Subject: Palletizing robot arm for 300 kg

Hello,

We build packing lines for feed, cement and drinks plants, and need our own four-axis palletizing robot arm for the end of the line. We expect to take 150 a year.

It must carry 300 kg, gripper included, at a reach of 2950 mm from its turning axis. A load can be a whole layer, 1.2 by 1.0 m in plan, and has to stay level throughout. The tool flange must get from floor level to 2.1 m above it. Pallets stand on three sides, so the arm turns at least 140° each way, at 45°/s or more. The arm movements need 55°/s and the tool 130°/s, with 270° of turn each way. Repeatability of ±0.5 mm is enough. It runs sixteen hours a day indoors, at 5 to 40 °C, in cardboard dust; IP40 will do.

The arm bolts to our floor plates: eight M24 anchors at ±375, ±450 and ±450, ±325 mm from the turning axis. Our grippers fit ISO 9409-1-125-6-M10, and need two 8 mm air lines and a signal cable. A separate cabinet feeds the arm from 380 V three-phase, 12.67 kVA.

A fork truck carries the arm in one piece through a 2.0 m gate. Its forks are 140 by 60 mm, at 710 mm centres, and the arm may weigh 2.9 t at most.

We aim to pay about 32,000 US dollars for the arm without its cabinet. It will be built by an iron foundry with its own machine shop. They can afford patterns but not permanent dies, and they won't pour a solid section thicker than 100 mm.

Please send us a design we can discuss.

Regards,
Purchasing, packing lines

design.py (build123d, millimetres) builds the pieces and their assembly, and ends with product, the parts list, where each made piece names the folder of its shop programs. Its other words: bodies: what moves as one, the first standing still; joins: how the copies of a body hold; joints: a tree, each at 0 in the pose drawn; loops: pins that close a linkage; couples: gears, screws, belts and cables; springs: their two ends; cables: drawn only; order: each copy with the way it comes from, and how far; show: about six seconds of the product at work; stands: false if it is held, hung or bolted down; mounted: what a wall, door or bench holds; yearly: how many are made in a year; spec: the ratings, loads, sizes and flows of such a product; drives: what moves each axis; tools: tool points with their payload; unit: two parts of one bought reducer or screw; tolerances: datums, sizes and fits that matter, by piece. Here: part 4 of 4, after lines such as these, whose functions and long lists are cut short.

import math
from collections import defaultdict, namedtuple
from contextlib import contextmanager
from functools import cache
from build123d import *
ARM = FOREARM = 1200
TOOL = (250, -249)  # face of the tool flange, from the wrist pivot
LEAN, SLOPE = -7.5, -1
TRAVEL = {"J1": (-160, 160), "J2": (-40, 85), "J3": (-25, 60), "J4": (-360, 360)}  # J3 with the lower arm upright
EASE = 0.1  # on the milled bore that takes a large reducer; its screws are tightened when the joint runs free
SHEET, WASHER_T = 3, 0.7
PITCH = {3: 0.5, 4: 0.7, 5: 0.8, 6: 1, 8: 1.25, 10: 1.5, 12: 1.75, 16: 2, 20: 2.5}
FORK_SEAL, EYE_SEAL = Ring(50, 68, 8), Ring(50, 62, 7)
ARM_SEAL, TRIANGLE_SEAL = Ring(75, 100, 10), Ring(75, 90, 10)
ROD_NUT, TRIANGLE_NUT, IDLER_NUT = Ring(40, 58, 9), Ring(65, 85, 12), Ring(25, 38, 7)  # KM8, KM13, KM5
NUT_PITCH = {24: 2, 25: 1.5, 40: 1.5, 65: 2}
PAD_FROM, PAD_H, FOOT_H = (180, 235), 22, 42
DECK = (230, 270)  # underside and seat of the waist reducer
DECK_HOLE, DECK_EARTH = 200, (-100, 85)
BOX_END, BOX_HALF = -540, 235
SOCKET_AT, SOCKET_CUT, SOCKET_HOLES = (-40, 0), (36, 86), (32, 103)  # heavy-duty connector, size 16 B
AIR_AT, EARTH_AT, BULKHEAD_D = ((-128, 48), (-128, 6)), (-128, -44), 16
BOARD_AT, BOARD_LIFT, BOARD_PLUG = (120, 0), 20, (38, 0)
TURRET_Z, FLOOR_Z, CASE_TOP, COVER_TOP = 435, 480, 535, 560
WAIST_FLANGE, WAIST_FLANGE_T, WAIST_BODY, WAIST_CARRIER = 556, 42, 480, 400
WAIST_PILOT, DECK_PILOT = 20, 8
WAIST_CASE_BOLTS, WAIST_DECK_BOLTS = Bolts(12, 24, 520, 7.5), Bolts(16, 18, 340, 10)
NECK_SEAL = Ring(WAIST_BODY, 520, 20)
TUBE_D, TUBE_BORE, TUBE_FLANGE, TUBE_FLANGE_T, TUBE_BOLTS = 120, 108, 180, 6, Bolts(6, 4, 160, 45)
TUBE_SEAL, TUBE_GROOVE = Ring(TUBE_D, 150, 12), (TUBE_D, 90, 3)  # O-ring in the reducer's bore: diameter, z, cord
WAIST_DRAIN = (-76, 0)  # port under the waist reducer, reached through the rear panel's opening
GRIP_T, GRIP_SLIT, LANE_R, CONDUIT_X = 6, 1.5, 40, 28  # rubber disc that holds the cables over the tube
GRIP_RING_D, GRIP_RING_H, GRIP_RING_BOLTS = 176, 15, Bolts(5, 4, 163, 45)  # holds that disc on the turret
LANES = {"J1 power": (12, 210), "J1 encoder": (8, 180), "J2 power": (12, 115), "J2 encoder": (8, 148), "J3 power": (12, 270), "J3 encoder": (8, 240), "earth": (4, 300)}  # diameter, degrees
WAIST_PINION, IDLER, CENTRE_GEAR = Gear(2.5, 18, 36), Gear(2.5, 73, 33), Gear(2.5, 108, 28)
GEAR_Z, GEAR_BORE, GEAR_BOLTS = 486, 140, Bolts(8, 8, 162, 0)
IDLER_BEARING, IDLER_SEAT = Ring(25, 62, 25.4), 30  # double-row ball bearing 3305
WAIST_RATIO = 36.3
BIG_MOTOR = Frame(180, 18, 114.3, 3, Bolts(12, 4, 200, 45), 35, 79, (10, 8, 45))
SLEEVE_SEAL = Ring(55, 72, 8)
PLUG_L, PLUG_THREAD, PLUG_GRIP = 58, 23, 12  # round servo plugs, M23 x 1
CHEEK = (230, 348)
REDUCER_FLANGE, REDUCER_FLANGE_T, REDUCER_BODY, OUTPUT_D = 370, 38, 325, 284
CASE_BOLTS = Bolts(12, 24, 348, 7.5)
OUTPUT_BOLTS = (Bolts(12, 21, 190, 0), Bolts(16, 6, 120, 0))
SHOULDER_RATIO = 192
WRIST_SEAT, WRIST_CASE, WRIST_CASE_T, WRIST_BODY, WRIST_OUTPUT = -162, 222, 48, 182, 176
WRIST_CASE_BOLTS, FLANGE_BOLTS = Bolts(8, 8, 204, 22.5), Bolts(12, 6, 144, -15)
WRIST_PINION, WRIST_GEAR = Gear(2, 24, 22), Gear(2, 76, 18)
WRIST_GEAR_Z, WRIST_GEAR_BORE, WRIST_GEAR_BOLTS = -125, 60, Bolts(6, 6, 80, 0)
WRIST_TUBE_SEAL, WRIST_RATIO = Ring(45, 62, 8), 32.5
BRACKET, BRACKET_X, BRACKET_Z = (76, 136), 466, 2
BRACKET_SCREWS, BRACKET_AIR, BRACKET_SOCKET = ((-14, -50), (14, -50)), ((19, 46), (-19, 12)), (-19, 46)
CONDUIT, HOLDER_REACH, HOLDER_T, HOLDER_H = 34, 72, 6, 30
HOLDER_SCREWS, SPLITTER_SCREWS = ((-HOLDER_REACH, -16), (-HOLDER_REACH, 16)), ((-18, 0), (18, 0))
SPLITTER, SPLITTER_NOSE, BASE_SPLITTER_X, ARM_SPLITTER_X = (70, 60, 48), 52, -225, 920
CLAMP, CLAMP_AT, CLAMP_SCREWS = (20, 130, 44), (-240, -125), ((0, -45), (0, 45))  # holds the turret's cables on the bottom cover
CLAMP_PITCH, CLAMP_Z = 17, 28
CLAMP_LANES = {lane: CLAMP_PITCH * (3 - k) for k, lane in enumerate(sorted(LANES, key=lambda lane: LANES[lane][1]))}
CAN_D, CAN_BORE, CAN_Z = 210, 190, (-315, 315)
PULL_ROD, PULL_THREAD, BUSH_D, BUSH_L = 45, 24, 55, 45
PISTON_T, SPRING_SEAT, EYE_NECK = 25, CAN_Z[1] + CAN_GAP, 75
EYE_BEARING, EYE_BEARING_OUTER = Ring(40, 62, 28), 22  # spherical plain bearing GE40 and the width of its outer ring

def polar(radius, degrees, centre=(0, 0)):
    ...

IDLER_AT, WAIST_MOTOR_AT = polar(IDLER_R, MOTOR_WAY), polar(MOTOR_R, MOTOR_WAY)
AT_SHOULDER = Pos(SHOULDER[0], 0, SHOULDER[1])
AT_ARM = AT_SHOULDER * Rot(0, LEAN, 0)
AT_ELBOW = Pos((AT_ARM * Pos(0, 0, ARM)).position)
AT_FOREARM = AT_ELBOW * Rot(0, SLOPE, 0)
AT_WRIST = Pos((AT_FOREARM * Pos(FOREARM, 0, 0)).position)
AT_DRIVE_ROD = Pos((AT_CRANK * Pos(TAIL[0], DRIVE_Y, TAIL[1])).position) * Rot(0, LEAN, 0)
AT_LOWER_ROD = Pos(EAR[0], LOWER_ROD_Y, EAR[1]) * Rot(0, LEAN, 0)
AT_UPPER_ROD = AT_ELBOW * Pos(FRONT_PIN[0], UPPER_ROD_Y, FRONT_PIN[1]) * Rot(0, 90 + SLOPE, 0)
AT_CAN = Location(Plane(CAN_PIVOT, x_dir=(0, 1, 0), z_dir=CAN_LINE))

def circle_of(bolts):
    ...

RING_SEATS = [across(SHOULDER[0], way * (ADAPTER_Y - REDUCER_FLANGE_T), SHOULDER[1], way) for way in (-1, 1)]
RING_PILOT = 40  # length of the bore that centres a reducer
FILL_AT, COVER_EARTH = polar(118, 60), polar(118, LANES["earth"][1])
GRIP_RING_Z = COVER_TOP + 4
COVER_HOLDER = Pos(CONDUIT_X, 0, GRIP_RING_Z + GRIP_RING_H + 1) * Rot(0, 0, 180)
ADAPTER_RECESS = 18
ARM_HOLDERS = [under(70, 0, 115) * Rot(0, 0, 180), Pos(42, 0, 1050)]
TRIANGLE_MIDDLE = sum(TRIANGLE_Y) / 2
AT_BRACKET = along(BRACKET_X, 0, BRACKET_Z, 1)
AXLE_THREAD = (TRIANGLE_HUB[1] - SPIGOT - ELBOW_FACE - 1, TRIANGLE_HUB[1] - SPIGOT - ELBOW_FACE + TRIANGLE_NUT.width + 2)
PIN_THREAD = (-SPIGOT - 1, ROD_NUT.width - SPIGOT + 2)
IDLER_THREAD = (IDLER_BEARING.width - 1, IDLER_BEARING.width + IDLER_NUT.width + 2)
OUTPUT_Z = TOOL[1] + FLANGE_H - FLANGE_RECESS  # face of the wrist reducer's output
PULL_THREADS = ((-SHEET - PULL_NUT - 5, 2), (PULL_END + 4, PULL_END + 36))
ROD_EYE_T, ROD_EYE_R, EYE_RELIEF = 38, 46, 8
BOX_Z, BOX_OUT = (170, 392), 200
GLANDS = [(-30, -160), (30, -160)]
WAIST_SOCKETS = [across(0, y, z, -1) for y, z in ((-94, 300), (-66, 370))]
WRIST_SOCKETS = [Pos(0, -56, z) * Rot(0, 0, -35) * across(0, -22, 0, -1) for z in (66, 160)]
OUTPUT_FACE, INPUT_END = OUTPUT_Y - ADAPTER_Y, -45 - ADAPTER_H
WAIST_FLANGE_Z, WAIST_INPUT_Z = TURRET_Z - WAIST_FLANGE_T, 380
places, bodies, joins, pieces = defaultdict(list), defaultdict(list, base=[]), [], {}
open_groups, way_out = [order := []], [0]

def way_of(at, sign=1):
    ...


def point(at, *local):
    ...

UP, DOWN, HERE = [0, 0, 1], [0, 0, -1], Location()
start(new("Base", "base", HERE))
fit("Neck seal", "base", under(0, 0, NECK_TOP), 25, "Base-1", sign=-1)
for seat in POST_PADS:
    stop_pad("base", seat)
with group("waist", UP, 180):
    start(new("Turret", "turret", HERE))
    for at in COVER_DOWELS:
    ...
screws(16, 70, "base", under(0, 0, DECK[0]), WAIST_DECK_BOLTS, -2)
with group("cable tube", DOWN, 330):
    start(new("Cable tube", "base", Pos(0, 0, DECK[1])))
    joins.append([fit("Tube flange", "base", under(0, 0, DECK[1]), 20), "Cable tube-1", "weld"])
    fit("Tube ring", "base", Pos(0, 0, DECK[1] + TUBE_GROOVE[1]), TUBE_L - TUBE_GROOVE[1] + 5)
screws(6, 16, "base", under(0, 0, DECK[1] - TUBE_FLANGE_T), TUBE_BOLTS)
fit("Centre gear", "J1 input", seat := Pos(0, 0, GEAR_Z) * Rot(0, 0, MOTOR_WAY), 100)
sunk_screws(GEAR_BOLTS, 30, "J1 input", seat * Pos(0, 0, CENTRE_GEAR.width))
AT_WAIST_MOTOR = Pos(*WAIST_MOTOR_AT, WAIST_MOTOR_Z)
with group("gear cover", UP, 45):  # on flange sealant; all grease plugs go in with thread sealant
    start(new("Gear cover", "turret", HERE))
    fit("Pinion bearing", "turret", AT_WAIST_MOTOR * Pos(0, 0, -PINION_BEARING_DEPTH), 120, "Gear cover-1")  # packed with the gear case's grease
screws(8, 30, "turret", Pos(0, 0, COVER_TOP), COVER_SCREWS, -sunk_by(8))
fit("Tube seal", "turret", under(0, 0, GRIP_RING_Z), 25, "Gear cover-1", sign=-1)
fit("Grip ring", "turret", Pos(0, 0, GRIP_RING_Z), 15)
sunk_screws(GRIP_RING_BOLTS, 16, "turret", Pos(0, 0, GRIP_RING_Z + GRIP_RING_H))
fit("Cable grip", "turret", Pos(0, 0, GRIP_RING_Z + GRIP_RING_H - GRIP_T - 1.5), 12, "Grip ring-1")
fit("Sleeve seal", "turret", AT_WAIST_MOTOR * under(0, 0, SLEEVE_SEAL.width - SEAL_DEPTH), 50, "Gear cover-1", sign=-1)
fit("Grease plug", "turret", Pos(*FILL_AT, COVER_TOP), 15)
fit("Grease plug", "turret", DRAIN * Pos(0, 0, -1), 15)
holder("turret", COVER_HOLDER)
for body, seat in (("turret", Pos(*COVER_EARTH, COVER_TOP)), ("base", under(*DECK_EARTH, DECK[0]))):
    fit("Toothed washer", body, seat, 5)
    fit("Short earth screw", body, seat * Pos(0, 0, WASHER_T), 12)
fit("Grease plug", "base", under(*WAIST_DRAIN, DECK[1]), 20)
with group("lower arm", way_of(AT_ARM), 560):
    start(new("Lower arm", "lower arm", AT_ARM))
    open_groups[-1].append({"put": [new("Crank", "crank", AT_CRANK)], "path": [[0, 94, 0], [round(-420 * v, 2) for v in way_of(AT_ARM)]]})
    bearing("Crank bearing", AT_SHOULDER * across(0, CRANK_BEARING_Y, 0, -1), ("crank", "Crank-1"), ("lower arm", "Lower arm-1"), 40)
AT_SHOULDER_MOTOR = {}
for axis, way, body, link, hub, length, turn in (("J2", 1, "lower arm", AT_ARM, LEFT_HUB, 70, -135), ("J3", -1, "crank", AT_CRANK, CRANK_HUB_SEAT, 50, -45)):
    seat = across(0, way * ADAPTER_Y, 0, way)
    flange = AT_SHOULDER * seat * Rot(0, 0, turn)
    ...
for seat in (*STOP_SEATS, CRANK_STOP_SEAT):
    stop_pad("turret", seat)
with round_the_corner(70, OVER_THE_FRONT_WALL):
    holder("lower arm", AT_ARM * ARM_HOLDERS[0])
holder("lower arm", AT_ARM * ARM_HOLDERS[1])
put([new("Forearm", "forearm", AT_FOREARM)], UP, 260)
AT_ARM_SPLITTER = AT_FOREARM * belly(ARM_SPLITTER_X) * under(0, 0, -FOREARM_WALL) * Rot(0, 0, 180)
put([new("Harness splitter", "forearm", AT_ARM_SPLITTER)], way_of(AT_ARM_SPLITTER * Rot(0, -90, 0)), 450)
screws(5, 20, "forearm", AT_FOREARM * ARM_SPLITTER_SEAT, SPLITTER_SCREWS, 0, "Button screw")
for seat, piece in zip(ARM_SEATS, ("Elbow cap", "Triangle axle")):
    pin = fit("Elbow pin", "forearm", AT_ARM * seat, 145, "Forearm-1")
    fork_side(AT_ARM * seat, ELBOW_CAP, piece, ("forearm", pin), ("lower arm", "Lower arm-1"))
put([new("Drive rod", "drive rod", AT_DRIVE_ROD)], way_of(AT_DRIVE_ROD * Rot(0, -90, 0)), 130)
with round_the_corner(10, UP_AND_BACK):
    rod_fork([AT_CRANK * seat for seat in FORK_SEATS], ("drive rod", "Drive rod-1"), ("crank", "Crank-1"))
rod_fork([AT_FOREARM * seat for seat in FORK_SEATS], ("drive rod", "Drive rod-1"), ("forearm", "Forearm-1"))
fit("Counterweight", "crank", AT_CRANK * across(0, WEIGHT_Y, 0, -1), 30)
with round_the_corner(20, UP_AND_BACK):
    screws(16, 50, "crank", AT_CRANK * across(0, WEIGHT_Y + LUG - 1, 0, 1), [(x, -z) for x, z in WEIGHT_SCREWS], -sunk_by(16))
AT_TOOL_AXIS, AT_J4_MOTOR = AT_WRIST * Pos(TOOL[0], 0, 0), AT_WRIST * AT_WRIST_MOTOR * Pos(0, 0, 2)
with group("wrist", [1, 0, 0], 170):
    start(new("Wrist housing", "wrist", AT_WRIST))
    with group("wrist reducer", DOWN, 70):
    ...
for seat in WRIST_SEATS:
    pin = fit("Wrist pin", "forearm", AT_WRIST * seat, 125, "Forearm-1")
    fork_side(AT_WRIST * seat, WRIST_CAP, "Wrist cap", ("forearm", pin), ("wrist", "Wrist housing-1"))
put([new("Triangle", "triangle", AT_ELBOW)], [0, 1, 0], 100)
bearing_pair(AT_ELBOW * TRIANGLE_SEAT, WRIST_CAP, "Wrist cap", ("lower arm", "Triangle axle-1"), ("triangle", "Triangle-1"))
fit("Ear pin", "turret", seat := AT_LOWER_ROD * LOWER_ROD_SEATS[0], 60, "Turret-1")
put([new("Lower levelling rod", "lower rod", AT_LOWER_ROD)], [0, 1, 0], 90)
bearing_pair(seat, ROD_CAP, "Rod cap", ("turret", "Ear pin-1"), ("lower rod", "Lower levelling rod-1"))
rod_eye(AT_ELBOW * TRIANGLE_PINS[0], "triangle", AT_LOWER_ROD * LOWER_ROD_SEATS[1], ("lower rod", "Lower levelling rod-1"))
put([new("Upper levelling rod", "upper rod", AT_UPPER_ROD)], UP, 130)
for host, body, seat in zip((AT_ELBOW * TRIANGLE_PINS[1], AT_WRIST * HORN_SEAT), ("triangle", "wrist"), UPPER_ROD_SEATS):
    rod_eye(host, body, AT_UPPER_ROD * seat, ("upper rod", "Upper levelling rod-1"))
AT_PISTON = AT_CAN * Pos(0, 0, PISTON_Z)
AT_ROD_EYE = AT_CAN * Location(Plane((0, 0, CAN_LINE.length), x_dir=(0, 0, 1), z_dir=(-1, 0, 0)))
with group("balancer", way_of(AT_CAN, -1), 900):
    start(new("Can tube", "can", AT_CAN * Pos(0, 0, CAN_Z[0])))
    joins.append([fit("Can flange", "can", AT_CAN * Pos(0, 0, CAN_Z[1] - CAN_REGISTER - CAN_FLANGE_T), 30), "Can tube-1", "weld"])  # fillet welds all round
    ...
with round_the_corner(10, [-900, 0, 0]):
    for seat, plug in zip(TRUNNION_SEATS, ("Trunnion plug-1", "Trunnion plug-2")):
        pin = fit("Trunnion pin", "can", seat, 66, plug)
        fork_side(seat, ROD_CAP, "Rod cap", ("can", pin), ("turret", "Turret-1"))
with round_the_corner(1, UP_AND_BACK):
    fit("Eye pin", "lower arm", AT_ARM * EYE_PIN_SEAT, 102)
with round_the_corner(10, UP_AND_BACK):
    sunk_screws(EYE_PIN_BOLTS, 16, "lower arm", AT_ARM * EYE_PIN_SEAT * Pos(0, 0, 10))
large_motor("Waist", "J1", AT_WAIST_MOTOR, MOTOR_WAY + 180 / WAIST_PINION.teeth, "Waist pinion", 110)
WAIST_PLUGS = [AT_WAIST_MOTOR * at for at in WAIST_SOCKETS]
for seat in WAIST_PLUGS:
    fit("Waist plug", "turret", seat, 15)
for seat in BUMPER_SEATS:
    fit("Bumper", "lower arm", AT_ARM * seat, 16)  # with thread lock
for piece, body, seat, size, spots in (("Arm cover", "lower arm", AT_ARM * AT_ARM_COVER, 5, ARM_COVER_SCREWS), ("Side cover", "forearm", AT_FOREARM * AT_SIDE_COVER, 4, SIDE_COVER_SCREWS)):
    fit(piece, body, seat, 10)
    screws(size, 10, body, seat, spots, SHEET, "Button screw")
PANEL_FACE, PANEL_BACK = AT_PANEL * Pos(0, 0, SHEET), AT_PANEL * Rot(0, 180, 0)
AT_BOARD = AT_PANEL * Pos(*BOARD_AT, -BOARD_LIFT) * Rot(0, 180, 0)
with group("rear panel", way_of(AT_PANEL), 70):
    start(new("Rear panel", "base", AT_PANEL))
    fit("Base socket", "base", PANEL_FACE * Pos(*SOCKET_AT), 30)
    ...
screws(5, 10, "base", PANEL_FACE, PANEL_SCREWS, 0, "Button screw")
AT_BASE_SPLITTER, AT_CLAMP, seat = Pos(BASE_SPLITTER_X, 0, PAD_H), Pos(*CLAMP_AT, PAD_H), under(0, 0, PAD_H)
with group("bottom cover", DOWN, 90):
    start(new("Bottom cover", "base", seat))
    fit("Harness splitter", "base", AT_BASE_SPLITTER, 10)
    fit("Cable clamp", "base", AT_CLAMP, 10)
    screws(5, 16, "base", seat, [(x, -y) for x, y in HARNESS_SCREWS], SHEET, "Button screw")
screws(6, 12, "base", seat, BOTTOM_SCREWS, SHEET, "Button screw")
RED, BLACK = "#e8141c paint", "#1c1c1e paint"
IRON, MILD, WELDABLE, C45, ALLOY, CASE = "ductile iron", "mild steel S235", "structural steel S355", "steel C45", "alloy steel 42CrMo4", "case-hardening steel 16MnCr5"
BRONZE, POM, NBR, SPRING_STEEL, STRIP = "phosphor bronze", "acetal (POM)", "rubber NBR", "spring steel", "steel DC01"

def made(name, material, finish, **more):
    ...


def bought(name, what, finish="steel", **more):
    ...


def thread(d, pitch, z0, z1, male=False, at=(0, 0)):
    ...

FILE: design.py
def thread_ring(bolts, z0, z1):
    return [thread(bolts.size, PITCH[bolts.size], z0, z1, at=point(spot)[:2]) for spot in circle_of(bolts)]


made("Base", IRON, BLACK)
made("Turret", IRON, RED)
made("Gear cover", IRON, RED)
made("Motor adapter", IRON, BLACK)
made("Lower arm", IRON, RED)
made("Crank", IRON, RED)
made("Counterweight", MILD, RED)
made("Drive rod", IRON, RED)
made("Forearm", IRON, RED)
made("Triangle", IRON, BLACK)
made("Lower levelling rod", IRON, BLACK)
made("Upper levelling rod", IRON, BLACK)
made("Wrist housing", IRON, RED)
made("Rod cap", C45, "blackened steel")
made("Wrist cap", C45, "blackened steel")
made("Elbow cap", C45, "blackened steel")
made("Triangle axle", ALLOY, "blackened steel")
made("Flange pin", ALLOY, "blackened steel")
made("Ear pin", ALLOY, "steel")
made("Elbow pin", ALLOY, "steel")
made("Wrist pin", ALLOY, "steel")
made("Trunnion pin", ALLOY, "steel")
made("Fork pin", ALLOY, "steel")
made("Eye pin", ALLOY, "blackened steel")
made("Seal sleeve", ALLOY, "steel")
made("Rod spacer", C45, "steel")
made("Triangle spacer", C45, "steel")
made("Rod shim", STRIP, "steel")
made("Arm shim", STRIP, "steel")
made("Cable tube", WELDABLE, "blackened steel")
made("Grip ring", C45, "blackened steel")
made("Tube flange", WELDABLE, "blackened steel")
made("Centre gear", CASE, "steel")
made("Idler gear", CASE, "steel")
made("Idler pin", ALLOY, "steel")
made("Waist pinion", CASE, "steel")
made("Wrist gear", CASE, "steel")
made("Wrist pinion", CASE, "steel")
made("Wrist tube", C45, "blackened steel")
made("Tool flange", C45, "blackened steel")
made("Can tube", WELDABLE, BLACK)
made("Can flange", WELDABLE, BLACK)
made("Can head", WELDABLE, BLACK)
made("Can end", WELDABLE, BLACK)
made("Can lid", MILD, BLACK)
made("Trunnion plug", WELDABLE, BLACK)
made("Rod bush", BRONZE, "bronze")
made("Piston", C45, "steel")
made("Piston ring", POM, "white plastic")
made("Piston plate", MILD, "blackened steel")
made("Pull rod", ALLOY, "chrome")
made("Rod eye", C45, "blackened steel")
made("Outer spring", SPRING_STEEL, "blackened steel")
made("Inner spring", SPRING_STEEL, "blackened steel")
made("Bottom cover", MILD, BLACK)
made("Rear panel", MILD, BLACK)
made("Arm cover", MILD, BLACK)
made("Side cover", MILD, BLACK)
made("Hub cover", MILD, BLACK)
made("Tool bracket", MILD, BLACK)
made("Cable grip", NBR, "black rubber")
made("Battery board", "FR4", "green plastic")
pieces["Flange pin"]["threads"] = pieces["Ear pin"]["threads"] = [thread(ROD_NUT.bore, NUT_PITCH[ROD_NUT.bore], *PIN_THREAD, True)]
pieces["Triangle axle"]["threads"] = [thread(TRIANGLE_NUT.bore, NUT_PITCH[TRIANGLE_NUT.bore], *AXLE_THREAD, True)]
pieces["Idler pin"]["threads"] = [thread(IDLER_NUT.bore, NUT_PITCH[IDLER_NUT.bore], *IDLER_THREAD, True)]
pieces["Pull rod"]["threads"] = [thread(PULL_THREAD, NUT_PITCH[PULL_THREAD], *span, True) for span in PULL_THREADS]
pieces["Rod eye"]["threads"] = [{"male": False, "d": PULL_THREAD, "pitch": NUT_PITCH[PULL_THREAD], "from": [EYE_RELIEF - EYE_NECK, 0, 0], "to": [-EYE_BEARING.outer / 2, 0, 0]}]

SHAFT_THREAD = [thread(10, PITCH[10], -BIG_MOTOR.length, 26 - BIG_MOTOR.length)]
for kind, what, case, rotor in (("Waist", "AC servo motor 380 V 5.5 kW, 35 N m, 180 frame, with 24 V brake 44 N m, thermal protector and absolute encoder", 22000, 9000),
                                ("Shoulder", "AC servo motor 380 V 7.5 kW, 48 N m, 180 frame, with 24 V brake 72 N m, thermal protector and absolute encoder", 35000, 11000),
                                ("Wrist", "AC servo motor 380 V 2 kW, 7.7 N m, 130 frame, with 24 V brake 15 N m, thermal protector and absolute encoder", 6800, 2400)):
    bought(f"{kind} motor", what, BLACK, grams=case)
    bought(f"{kind} rotor", what, grams=rotor, **({} if kind == "Wrist" else {"threads": SHAFT_THREAD}))
for kind, sockets in (("Waist", WAIST_SOCKETS), ("Wrist", WRIST_SOCKETS)):
    pieces[f"{kind} motor"]["threads"] = [{"male": True, "d": PLUG_THREAD, "pitch": 1, "from": point(at), "to": point(at, 0, 0, PLUG_GRIP - 1)} for at in sockets]
what = "hollow cycloidal reducer RV-500C, ratio 36.3, rated 4900 N m, with main bearings"
bought("Waist reducer case", what, grams=72000)
bought("Waist reducer carrier", what, grams=82000, threads=thread_ring(WAIST_DECK_BOLTS, DECK[1], DECK[1] + 36) + thread_ring(TUBE_BOLTS, DECK[1], DECK[1] + 16) + [thread(10, PITCH[10], DECK[1], DECK[1] + 12, at=WAIST_DRAIN)])
bought("Waist reducer input", what, grams=9000, threads=thread_ring(GEAR_BOLTS, GEAR_Z, GEAR_Z - 20))
what = "cycloidal reducer RV-700, ratio 192, rated 7000 N m, with main bearings"
bought("Shoulder reducer case", what, grams=30000)
bought("Shoulder reducer output", what, grams=66000, threads=[t for bolts in OUTPUT_BOLTS for t in thread_ring(bolts, OUTPUT_FACE, OUTPUT_FACE + 2 * bolts.size + 4)])
bought("Shoulder reducer input", what, grams=1700)
what = "hollow cycloidal reducer RV-50C, ratio 32.5, rated 490 N m, with main bearings"
bought("Wrist reducer case", what, grams=5600)
bought("Wrist reducer output", what, grams=8600, threads=thread_ring(FLANGE_BOLTS._replace(start=-FLANGE_BOLTS.start), OUTPUT_Z, OUTPUT_Z + 22))
bought("Wrist reducer input", what, grams=1000, threads=thread_ring(WRIST_GEAR_BOLTS, WRIST_GEAR_Z, WRIST_GEAR_Z - 12))
for kind, what, grams in (("Rod", "tapered roller bearing 32008, 40x68x19", 280), ("Arm", "tapered roller bearing 33013, 65x100x27", 760), ("Crank", "ball bearing 61852-2RS, 260x320x28", 4800),
                          ("Idler", "double-row angular contact ball bearing 3305 C3, 25x62x25.4", 350), ("Eye", "maintenance-free spherical plain bearing GE40, 40x62x28", 320)):
    bought(f"{kind} bearing inner ring", what, grams=round(0.6 * grams))
    bought(f"{kind} bearing outer ring", what, grams=round(0.4 * grams))
bought("Pinion bearing", "needle roller bearing NK55/25 without inner ring, 55x68x25", grams=180)
for name, seal in (("Neck", NECK_SEAL), ("Tube", TUBE_SEAL), ("Sleeve", SLEEVE_SEAL), ("Fork", FORK_SEAL), ("Arm", ARM_SEAL), ("Rod", EYE_SEAL), ("Triangle", TRIANGLE_SEAL), ("Wrist tube", WRIST_TUBE_SEAL)):
    bought(f"{name} seal", "radial shaft lip seal {}x{}x{}".format(*seal), "black rubber", material=NBR)
for name, size in (("Waist", "473.5x4"), ("Shoulder", "318.5x4"), ("Wrist", "177x3"), ("Tube", "115x3"), ("Wrist tube", "41.5x2")):
    bought(f"{name} ring", f"ORING {size}", "black rubber", material=NBR)
for name, nut, size in (("Rod", ROD_NUT, 8), ("Triangle", TRIANGLE_NUT, 13), ("Idler", IDLER_NUT, 5)):
    bought(f"{name} locknut", f"bearing locknut KM{size}, set with thread lock", threads=[thread(nut.bore, NUT_PITCH[nut.bore], 0, nut.width)])
for name, what in (("Piston nut", "ISO4032 M24x2"), ("Bulkhead nut", "ISO4035 M16x1.5"), ("Nut M4", "ISO4032 M4"), ("Earth nut", "ISO4032 M6"), ("Dowel", "ISO2338 8x30"), ("Grease plug", "ISO4026 M10x10"),
                   ("Flange plug", "ISO4026 M8x8"), ("Set screw", "ISO4026 M6x6"), ("Earth screw", "ISO4762 M6x16"), ("Short earth screw", "ISO4762 M6x10"), ("Toothed washer", "toothed lock washer DIN 6798 A 6.4"),
                   ("Large key", "parallel key DIN 6885 A 10x8x45"), ("Small key", "parallel key DIN 6885 A 6x6x32")):
    bought(name, what)
for name in places:
    if name.startswith(("Screw M", "Button screw M")):
        bought(name, ("ISO4762 " if name[0] == "S" else "ISO7380 ") + name.split(",")[0].split()[-1], "blackened steel")
AMBER = "#d9822b plastic"
bought("Stop pad", "polyurethane buffer pad 56x56x18 with steel sleeves", AMBER, material="TPU", grams=70)
bought("Nose buffer", "polyurethane buffer block 88x52x42 with steel core", AMBER, material="TPU", grams=620)
bought("Bumper", "polyurethane bumper 54x36 with M8 stud", "#6b4a2a plastic", material="TPU", grams=100, threads=[thread(8, PITCH[8], 0, -14, True)])
bought("Motor plug", "keyed round servo plug M23, 630 V 20 A", "#3f7a55 paint", material="zinc", grams=110, threads=[thread(PLUG_THREAD, 1, 0, PLUG_GRIP)])
bought("Waist plug", "keyed round servo plug M23, 630 V 30 A", BLACK, material="zinc", grams=110, threads=[thread(PLUG_THREAD, 1, 0, PLUG_GRIP)])
bought("Conduit holder", "swivel conduit holder with strain relief and steel sleeves, for 34 mm conduit", "black plastic", material="PA6", grams=60)
bought("Harness splitter", "five-way conduit splitter and terminal block, for 34 mm conduit", "black plastic", material="PA6", grams=180, threads=[thread(5, PITCH[5], 0, 14, at=at) for at in SPLITTER_SCREWS])
bought("Cable clamp", "split strain-relief clamp with rubber inserts, for seven cables of 4 to 12 mm", "black plastic", material="PA6", grams=110, threads=[thread(5, PITCH[5], 0, 14, at=at) for at in CLAMP_SCREWS])
bought("Base socket", "modular heavy-duty connector 16 B, keyed, 690 V 40 A power and signal inserts", "black paint", material="aluminium A380", grams=420)
bought("Air fitting", "push-in bulkhead fitting for 8 mm air hose, M16x1.5", "chrome", material="brass C360", grams=45, threads=[thread(BULKHEAD_D, 1.5, 0, -24, True)])
bought("Tool socket", "keyed round signal socket M16, 12 poles, 24 V 3 A", "#3f7a55 paint", material="zinc", grams=40, threads=[thread(BULKHEAD_D, 1.5, 0, -24, True)])
bought("Standoff", "hexagon spacer M3x20, tapped through", "brass", material="brass C360", threads=[thread(3, PITCH[3], 0, BOARD_LIFT)])


def hinge(name, on, moves, at, axis=(0, 1, 0), **more):
    return {"name": name, "type": "hinge", "on": on, "moves": moves, "at": at, "axis": list(axis), **more}


def pinned(first, second, at):
    return {"between": [first, second], "at": at, "axis": [0, 1, 0]}


def travel_of(axis, pose=0):
    return [end - pose for end in TRAVEL[axis]]


def via(body, frame, at, way):
    """A point of a cable and its heading there, given in a frame."""
    heading = (frame * Pos(*way)).position - frame.position
    return [body, point(frame, *at), [round(v, 4) for v in heading.normalized()]]


def cable(d, *through, finish="black rubber"):
    return {"d": d, "finish": finish, "through": list(through)}


def from_socket(column, row):
    return via("base", PANEL_FACE * Pos(*SOCKET_AT), (8 * column, 16 * row, -22), DOWN)


def slack(start, ahead):
    """A bow to the side, so that the rear panel can be drawn off with its cables on."""
    x, y, z = start[1]
    return [start, via("base", HERE, (x + ahead, min(y + SERVICE_LOOP, BOX_HALF - 35), z - 15), AHEAD)]


def up_the_tube(lane, start):
    """From the base's panel into the turret; it twists all the way from the clamp to the grip, and its sag gives what it needs to wind round the conduit."""
    at = polar(LANE_R, LANES[lane][1])
    bow = via("base", AT_CLAMP, (-140, CLAMP_LANES[lane] - 20, start[1][2] - PAD_H - 15), AHEAD)  # lets the rear panel be drawn off
    clamped = [via("base", AT_CLAMP, (way * CLAMP[0] / 2, CLAMP_LANES[lane], CLAMP_Z), AHEAD) for way in (-1, 1)]
    sag = via("base", HERE, (at[0] - 30, at[1] - 90, 130), (1, 2, 2))
    return [LANES[lane][0], start, bow, *clamped, sag, via("base", HERE, (*at, DECK[0] + 20), UP), via("turret", HERE, (*at, GRIP_RING_Z + GRIP_RING_H), UP)]


def through_cheek(way, x, z):
    return [via("turret", HERE, (x, way * y, z), (0, way, 0)) for y in (CHEEK[0] - 10, CHEEK[1] + 10)]


def into_gland(axis, k):
    return via("turret", AT_SHOULDER_MOTOR[axis], (*GLANDS[k], BOX_Z[0] - 16), UP)


def into_plug(body, seat):
    return via(body, seat, (0, 0, PLUG_L), DOWN)


def port(body, splitter, k, way):
    return via(body, splitter, (-SPLITTER[0] / 2, *PORTS[k]), (way, 0, 0))


def out_of_nose(k):
    """From the forearm's splitter to just short of the wrist pivot."""
    return [port("forearm", AT_ARM_SPLITTER, k, -1), via("forearm", AT_FOREARM, (FOREARM - 90, -PORTS[k][0], PORTS[k][1] - 24), (1, 0, -0.1))]


def to_bracket(k, at):
    lane = via("wrist", AT_WRIST, (230, 24 + 11 * k, -45), AHEAD)
    return [*out_of_nose(k), lane, via("wrist", AT_WRIST, (408, at[0] + 45, BRACKET_Z + at[1] - 10), (0.15, -1, 0.35)), via("wrist", AT_WRIST * AT_BRACKET, (*at, SHEET - 24), UP)]


AHEAD, SERVICE_LOOP, PORTS = [1, 0, 0], 130, ((20, 14), (20, 34), (0, 24), (-20, 34), (-20, 14))
AIR, EARTH = "#2060c0 plastic", "#7fb02a plastic"

# Supply, all from the separate cabinet through the base socket:
#   drive rails: four servo drives, 380 V three-phase; J1 5.5 kW 14 A (42 A peak), J2 and J3 7.5 kW 18 A (54 A peak), J4 2 kW 5 A (15 A peak)
#   24 V 6 A for the four brakes, switched by the cabinet's safety contactors; 24 V 3 A for the tool
#   5 V 1 A from the drives for the four encoders; 3.6 V from the battery board keeps their count when the power is off
#   the cabinet holds the main breaker and a fuse for each rail; each motor's thermal protector trips its drive
#   the stop buttons on pendant, cabinet and gate take the torque off all drives and drop the brakes
# J1 motor and brake: drive 1, cable 1 (4 x 2.5 + 2 x 0.75 mm2); its encoder: drive 1, cable 2 (4 screened pairs)
# J2 motor and brake: drive 2, cable 3 (4 x 2.5 + 2 x 0.75 mm2); its encoder: drive 2, cable 4
# J3 motor and brake: drive 3, cable 5; its encoder: drive 3, cable 6
# J4 motor and brake: drive 4, cable 7, the conduit (12) and cable 13 (4 x 1 + 2 x 0.5 mm2); its encoder: drive 4, cables 8, 12 and 14
# Tool: signals by cables 9, 12 and 15; air at 6 bar by hoses 10, 11, 16 and 17. Battery board: cable 18
# Protective earth: cable 19 from the socket to the panel's stud, cable 20 on to the turret, cable 21 to the base, and a core in each motor cable
# The arms carry only sheathed cables inside the plastic conduit; all that pass the waist are robot cables, rated for torsion
cables = [
    cable(*up_the_tube("J1 power", from_socket(1, 0)), *through_cheek(-1, 110, 615), via("turret", HERE, (-20, -540, 720), (-0.6, 0, 0.8)), into_plug("turret", WAIST_PLUGS[0])),
    cable(*up_the_tube("J1 encoder", from_socket(-1, 0)), *through_cheek(-1, 125, 645), via("turret", HERE, (-25, -520, 790), (-0.5, 0, 0.85)), into_plug("turret", WAIST_PLUGS[1])),
    cable(*up_the_tube("J2 power", from_socket(-1, 2)), via("turret", HERE, (15, 131, 617), (0.7, 1, -0.55)), *through_cheek(1, 128, 560), into_gland("J2", 0)),
    cable(*up_the_tube("J2 encoder", from_socket(-1, 1)), via("turret", HERE, (-12, 110, 618), (0.4, 1, -0.4)), *through_cheek(1, 105, 575), into_gland("J2", 1)),
    cable(*up_the_tube("J3 power", from_socket(1, 2)), *through_cheek(-1, 160, 620), into_gland("J3", 1)),
    cable(*up_the_tube("J3 encoder", from_socket(1, 1)), *through_cheek(-1, 155, 655), into_gland("J3", 0)),
    cable(8, *slack(from_socket(1, -2), 125), port("base", AT_BASE_SPLITTER, 4, 1)),
    cable(8, *slack(from_socket(1, -1), 125), port("base", AT_BASE_SPLITTER, 3, 1)),
    cable(7, *slack(from_socket(-1, -2), 125), port("base", AT_BASE_SPLITTER, 2, 1)),
    *[cable(8, via("base", PANEL_FACE, (*at, -24), DOWN), via("base", PANEL_FACE, (at[0] - 60, at[1] - 45, -150), DOWN), port("base", AT_BASE_SPLITTER, k, 1), finish=AIR) for k, at in zip((1, 0), AIR_AT)],
    cable(CONDUIT, via("base", AT_BASE_SPLITTER, (SPLITTER_NOSE, 0, SPLITTER[2] / 2), AHEAD), via("base", HERE, (CONDUIT_X, 0, DECK[0] + 20), UP), via("turret", COVER_HOLDER, (0, 0, 0), UP),
          via("turret", COVER_HOLDER, (0, 0, HOLDER_H), UP), via("lower arm", AT_ARM * ARM_HOLDERS[0], (0, 0, HOLDER_H), DOWN), via("lower arm", AT_ARM * ARM_HOLDERS[0], (0, 0, -90), DOWN),
          via("lower arm", AT_ARM * ARM_HOLDERS[1], (0, 0, -90), UP), via("lower arm", AT_ARM * ARM_HOLDERS[1], (0, 0, HOLDER_H), UP), via("forearm", AT_FOREARM, (250, 0, 185), (1, 0, -0.1)),
          via("forearm", AT_ARM_SPLITTER, (SPLITTER_NOSE, 0, SPLITTER[2] / 2), (-1, 0, 0))),
    *[cable(8, *out_of_nose(k), via("wrist", AT_WRIST, (95, -50 - 12 * k, z), (1, -0.5, rise)), into_plug("wrist", seat)) for k, (seat, z, rise) in enumerate(zip(WRIST_PLUGS, (-22, 25), (0.2, 1.3)))],
    cable(7, *to_bracket(2, BRACKET_SOCKET)),
    *[cable(8, *to_bracket(k, at)) for k, at in zip((3, 4), BRACKET_AIR)],
    cable(5, via("base", AT_BOARD, (*BOARD_PLUG, 8), UP), via("base", PANEL_FACE, (20, -25, -75), (-1, 0, 0)), [*from_socket(0, -0.5)[:2], [-1, 0, 0]], finish="grey plastic"),
    cable(4, via("base", PANEL_FACE, (*EARTH_AT, -SHEET - 6), DOWN), via("base", PANEL_FACE, (-88, -30, -55), AHEAD), [*from_socket(-1, -1)[:2], [-1, 0, 0]], finish=EARTH),
    cable(*up_the_tube("earth", via("base", PANEL_FACE, (EARTH_AT[0], EARTH_AT[1] + 4, -SHEET - 6), (0, 1, -1))), via("turret", HERE, (*COVER_EARTH, COVER_TOP + WASHER_T + 6), DOWN), finish=EARTH),
    cable(4, *slack(via("base", PANEL_FACE, (EARTH_AT[0], EARTH_AT[1] - 4, -SHEET - 6), (0, -1, -1)), 190), via("base", HERE, (*DECK_EARTH, DECK[0] - WASHER_T - 6), UP), finish=EARTH),
]

DECK_BORE, WAIST_BORE = [(WAIST_CARRIER + EASE) / 2, 0, DECK[1] + DECK_PILOT / 2], [(WAIST_BODY + EASE) / 2, 0, TURRET_Z + WAIST_PILOT / 2]
ADAPTER_BORE, WRIST_BORE = [REDUCER_BODY / 2, 0, ADAPTER_RECESS / 2], [TOOL[0] - WRIST_BODY / 2, 0, WRIST_SEAT + 15]  # they centre gears: gauged, and set by the cutter's offset
product = {
    "name": "Four-axis palletizing robot arm, 300 kg",
    "yearly": 150,
    "pieces": pieces,
    "bodies": bodies,
    "joins": joins,
    "joints": [
        hinge("J1", "base", "turret", [0, 0, WAIST_FLANGE_Z], UP, range=travel_of("J1")),
        # J2 and J3 are measured from the turret, and the controller keeps the two arms 30 to 160 degrees apart: each runs its range with the other at "after"
        hinge("J2", "turret", "lower arm", point(AT_SHOULDER, 0, sum(CHEEK) / 2, 0), range=travel_of("J2", LEAN), after={"J3": 15 - SLOPE}),
        hinge("J3", "turret", "crank", point(AT_SHOULDER, 0, -sum(CHEEK) / 2, 0), range=travel_of("J3", SLOPE), after={"J2": -LEAN}),
        hinge("elbow", "lower arm", "forearm", point(AT_ELBOW)),
        hinge("crank pin", "crank", "drive rod", point(AT_DRIVE_ROD)),
        hinge("wrist pivot", "forearm", "wrist", point(AT_WRIST)),
        hinge("J4", "wrist", "flange", point(AT_TOOL_AXIS, 0, 0, WRIST_SEAT), UP, range=travel_of("J4")),
        hinge("triangle pivot", "lower arm", "triangle", point(AT_ELBOW, 0, TRIANGLE_MIDDLE, 0)),
        hinge("lower rod pivot", "turret", "lower rod", point(AT_LOWER_ROD)),
        hinge("upper rod pivot", "triangle", "upper rod", point(AT_UPPER_ROD)),
        hinge("trunnion", "turret", "can", point(AT_CAN)),
        {"name": "balancer stroke", "type": "slide", "on": "can", "moves": "piston", "at": point(AT_CAN, 0, 0, CAN_Z[1]), "axis": way_of(AT_CAN), "range": [-32, 232]},  # what J2 gives it
        hinge("J1 input", "turret", "J1 input", [0, 0, GEAR_Z - 60], UP),
        hinge("J1 idler", "turret", "J1 idler", [*IDLER_AT, GEAR_Z + IDLER_BEARING.width / 2], UP),
        hinge("J1 rotor", "turret", "J1 rotor", point(AT_WAIST_MOTOR), UP),
        hinge("J2 rotor", "turret", "J2 rotor", point(AT_SHOULDER_MOTOR["J2"])),
        hinge("J3 rotor", "turret", "J3 rotor", point(AT_SHOULDER_MOTOR["J3"])),
        hinge("J4 input", "wrist", "J4 input", point(AT_TOOL_AXIS, 0, 0, WRIST_SEAT), UP),
        hinge("J4 rotor", "wrist", "J4 rotor", point(AT_J4_MOTOR), UP),
    ],
    "loops": [
        pinned("drive rod", "forearm", point(AT_DRIVE_ROD, 0, 0, ARM)),
        pinned("lower rod", "triangle", point(AT_LOWER_ROD, 0, 0, ARM)),
        pinned("upper rod", "wrist", point(AT_UPPER_ROD, 0, 0, FOREARM)),
        pinned("piston", "lower arm", point(AT_ROD_EYE)),
    ],
    "couples": [
        {"follows": "J1 input", "drive": "J1", "ratio": WAIST_RATIO, "between": ["Waist reducer input-1", "Waist reducer carrier-1"], "unit": True},
        {"follows": "J1 idler", "drive": "J1 input", "ratio": -CENTRE_GEAR.teeth / IDLER.teeth, "between": ["Idler gear-1", "Centre gear-1"]},
        {"follows": "J1 rotor", "drive": "J1 idler", "ratio": -IDLER.teeth / WAIST_PINION.teeth, "between": ["Waist pinion-1", "Idler gear-1"]},
        {"follows": "J2 rotor", "drive": "J2", "ratio": SHOULDER_RATIO, "between": ["Shoulder reducer input-1", "Shoulder reducer output-1"], "unit": True},
        {"follows": "J3 rotor", "drive": "J3", "ratio": SHOULDER_RATIO, "between": ["Shoulder reducer input-2", "Shoulder reducer output-2"], "unit": True},
        {"follows": "J4 input", "drive": "J4", "ratio": -WRIST_RATIO, "between": ["Wrist reducer input-1", "Wrist reducer output-1"], "unit": True},
        {"follows": "J4 rotor", "drive": "J4 input", "ratio": -WRIST_GEAR.teeth / WRIST_PINION.teeth, "between": ["Wrist pinion-1", "Wrist gear-1"]},
    ],
    "drives": [  # rated and peak are the reducers' limits; motor times ratio gives more
        {"joint": "J1", "by": ["Waist motor-1", "Waist rotor-1"], "rated": 4900, "peak": 12250, "speed": 53, "brake": True},
        {"joint": "J2", "by": ["Shoulder motor-1", "Shoulder rotor-1"], "rated": 7000, "peak": 17500, "speed": 63, "brake": True},
        {"joint": "J3", "by": ["Shoulder motor-2", "Shoulder rotor-2"], "rated": 7000, "peak": 17500, "speed": 63, "brake": True},
        {"joint": "J4", "by": ["Wrist motor-1", "Wrist rotor-1"], "rated": 490, "peak": 1225, "speed": 150, "brake": True},
    ],
    "tools": [{"on": "Tool flange-1", "at": point(AT_TOOL_AXIS, 0, 0, TOOL[1]), "payload_kg": 300}],
    "springs": [{"copy": f"{size} spring-1", "from": ["piston", point(AT_PISTON, 0, 0, PISTON_T)], "to": ["can", point(AT_CAN, 0, 0, SPRING_SEAT)]} for size in ("Outer", "Inner")],
    "tolerances": {
        "Base": {"general": "ISO 2768-mK", "datums": [[0, -130, DECK[1]], DECK_BORE], "features": [{"at": DECK_BORE, "size": "H8"}]},
        "Turret": {"general": "ISO 2768-mK", "datums": [[WAIST_CASE_BOLTS.circle / 2, 0, TURRET_Z], WAIST_BORE],
                   "features": [{"at": at, "size": "H8"} for at in (WAIST_BORE, *(point(seat, (REDUCER_BODY + EASE) / 2, 0, -RING_PILOT / 2) for seat in RING_SEATS))]},
        "Motor adapter": {"general": "ISO 2768-mK", "datums": [[CASE_BOLTS.circle / 2, 0, 0], ADAPTER_BORE], "features": [{"at": ADAPTER_BORE, "size": "H8"}]},
        "Wrist housing": {"general": "ISO 2768-mK", "datums": [[TOOL[0] + WRIST_CASE_BOLTS.circle / 2, 0, WRIST_SEAT], WRIST_BORE], "features": [{"at": WRIST_BORE, "size": "H8"}]},
        "together": [["Turret", "Gear cover"]],
    },
    "cables": cables,
    "order": order,
    "stands": False,
    "mounted": ["Base-1"],
    "show": [
        {"move": {"J1": -60, "J2": 50, "J3": 38}, "seconds": 1.6},
        {"move": {"J2": 15, "J3": 0}, "seconds": 1},
        {"move": {"J1": 105, "J4": 180}, "seconds": 3.2},
        {"move": {"J2": 62, "J3": 30}, "seconds": 1},
        {"move": {"J1": 0, "J2": 0, "J3": 0, "J4": 0}, "seconds": 2.2},
    ],
    "spec": {"grams": 2550000, "volts": 380, "watts": 12670, "ip": 40},  # the supply is rated 12.67 kVA
}
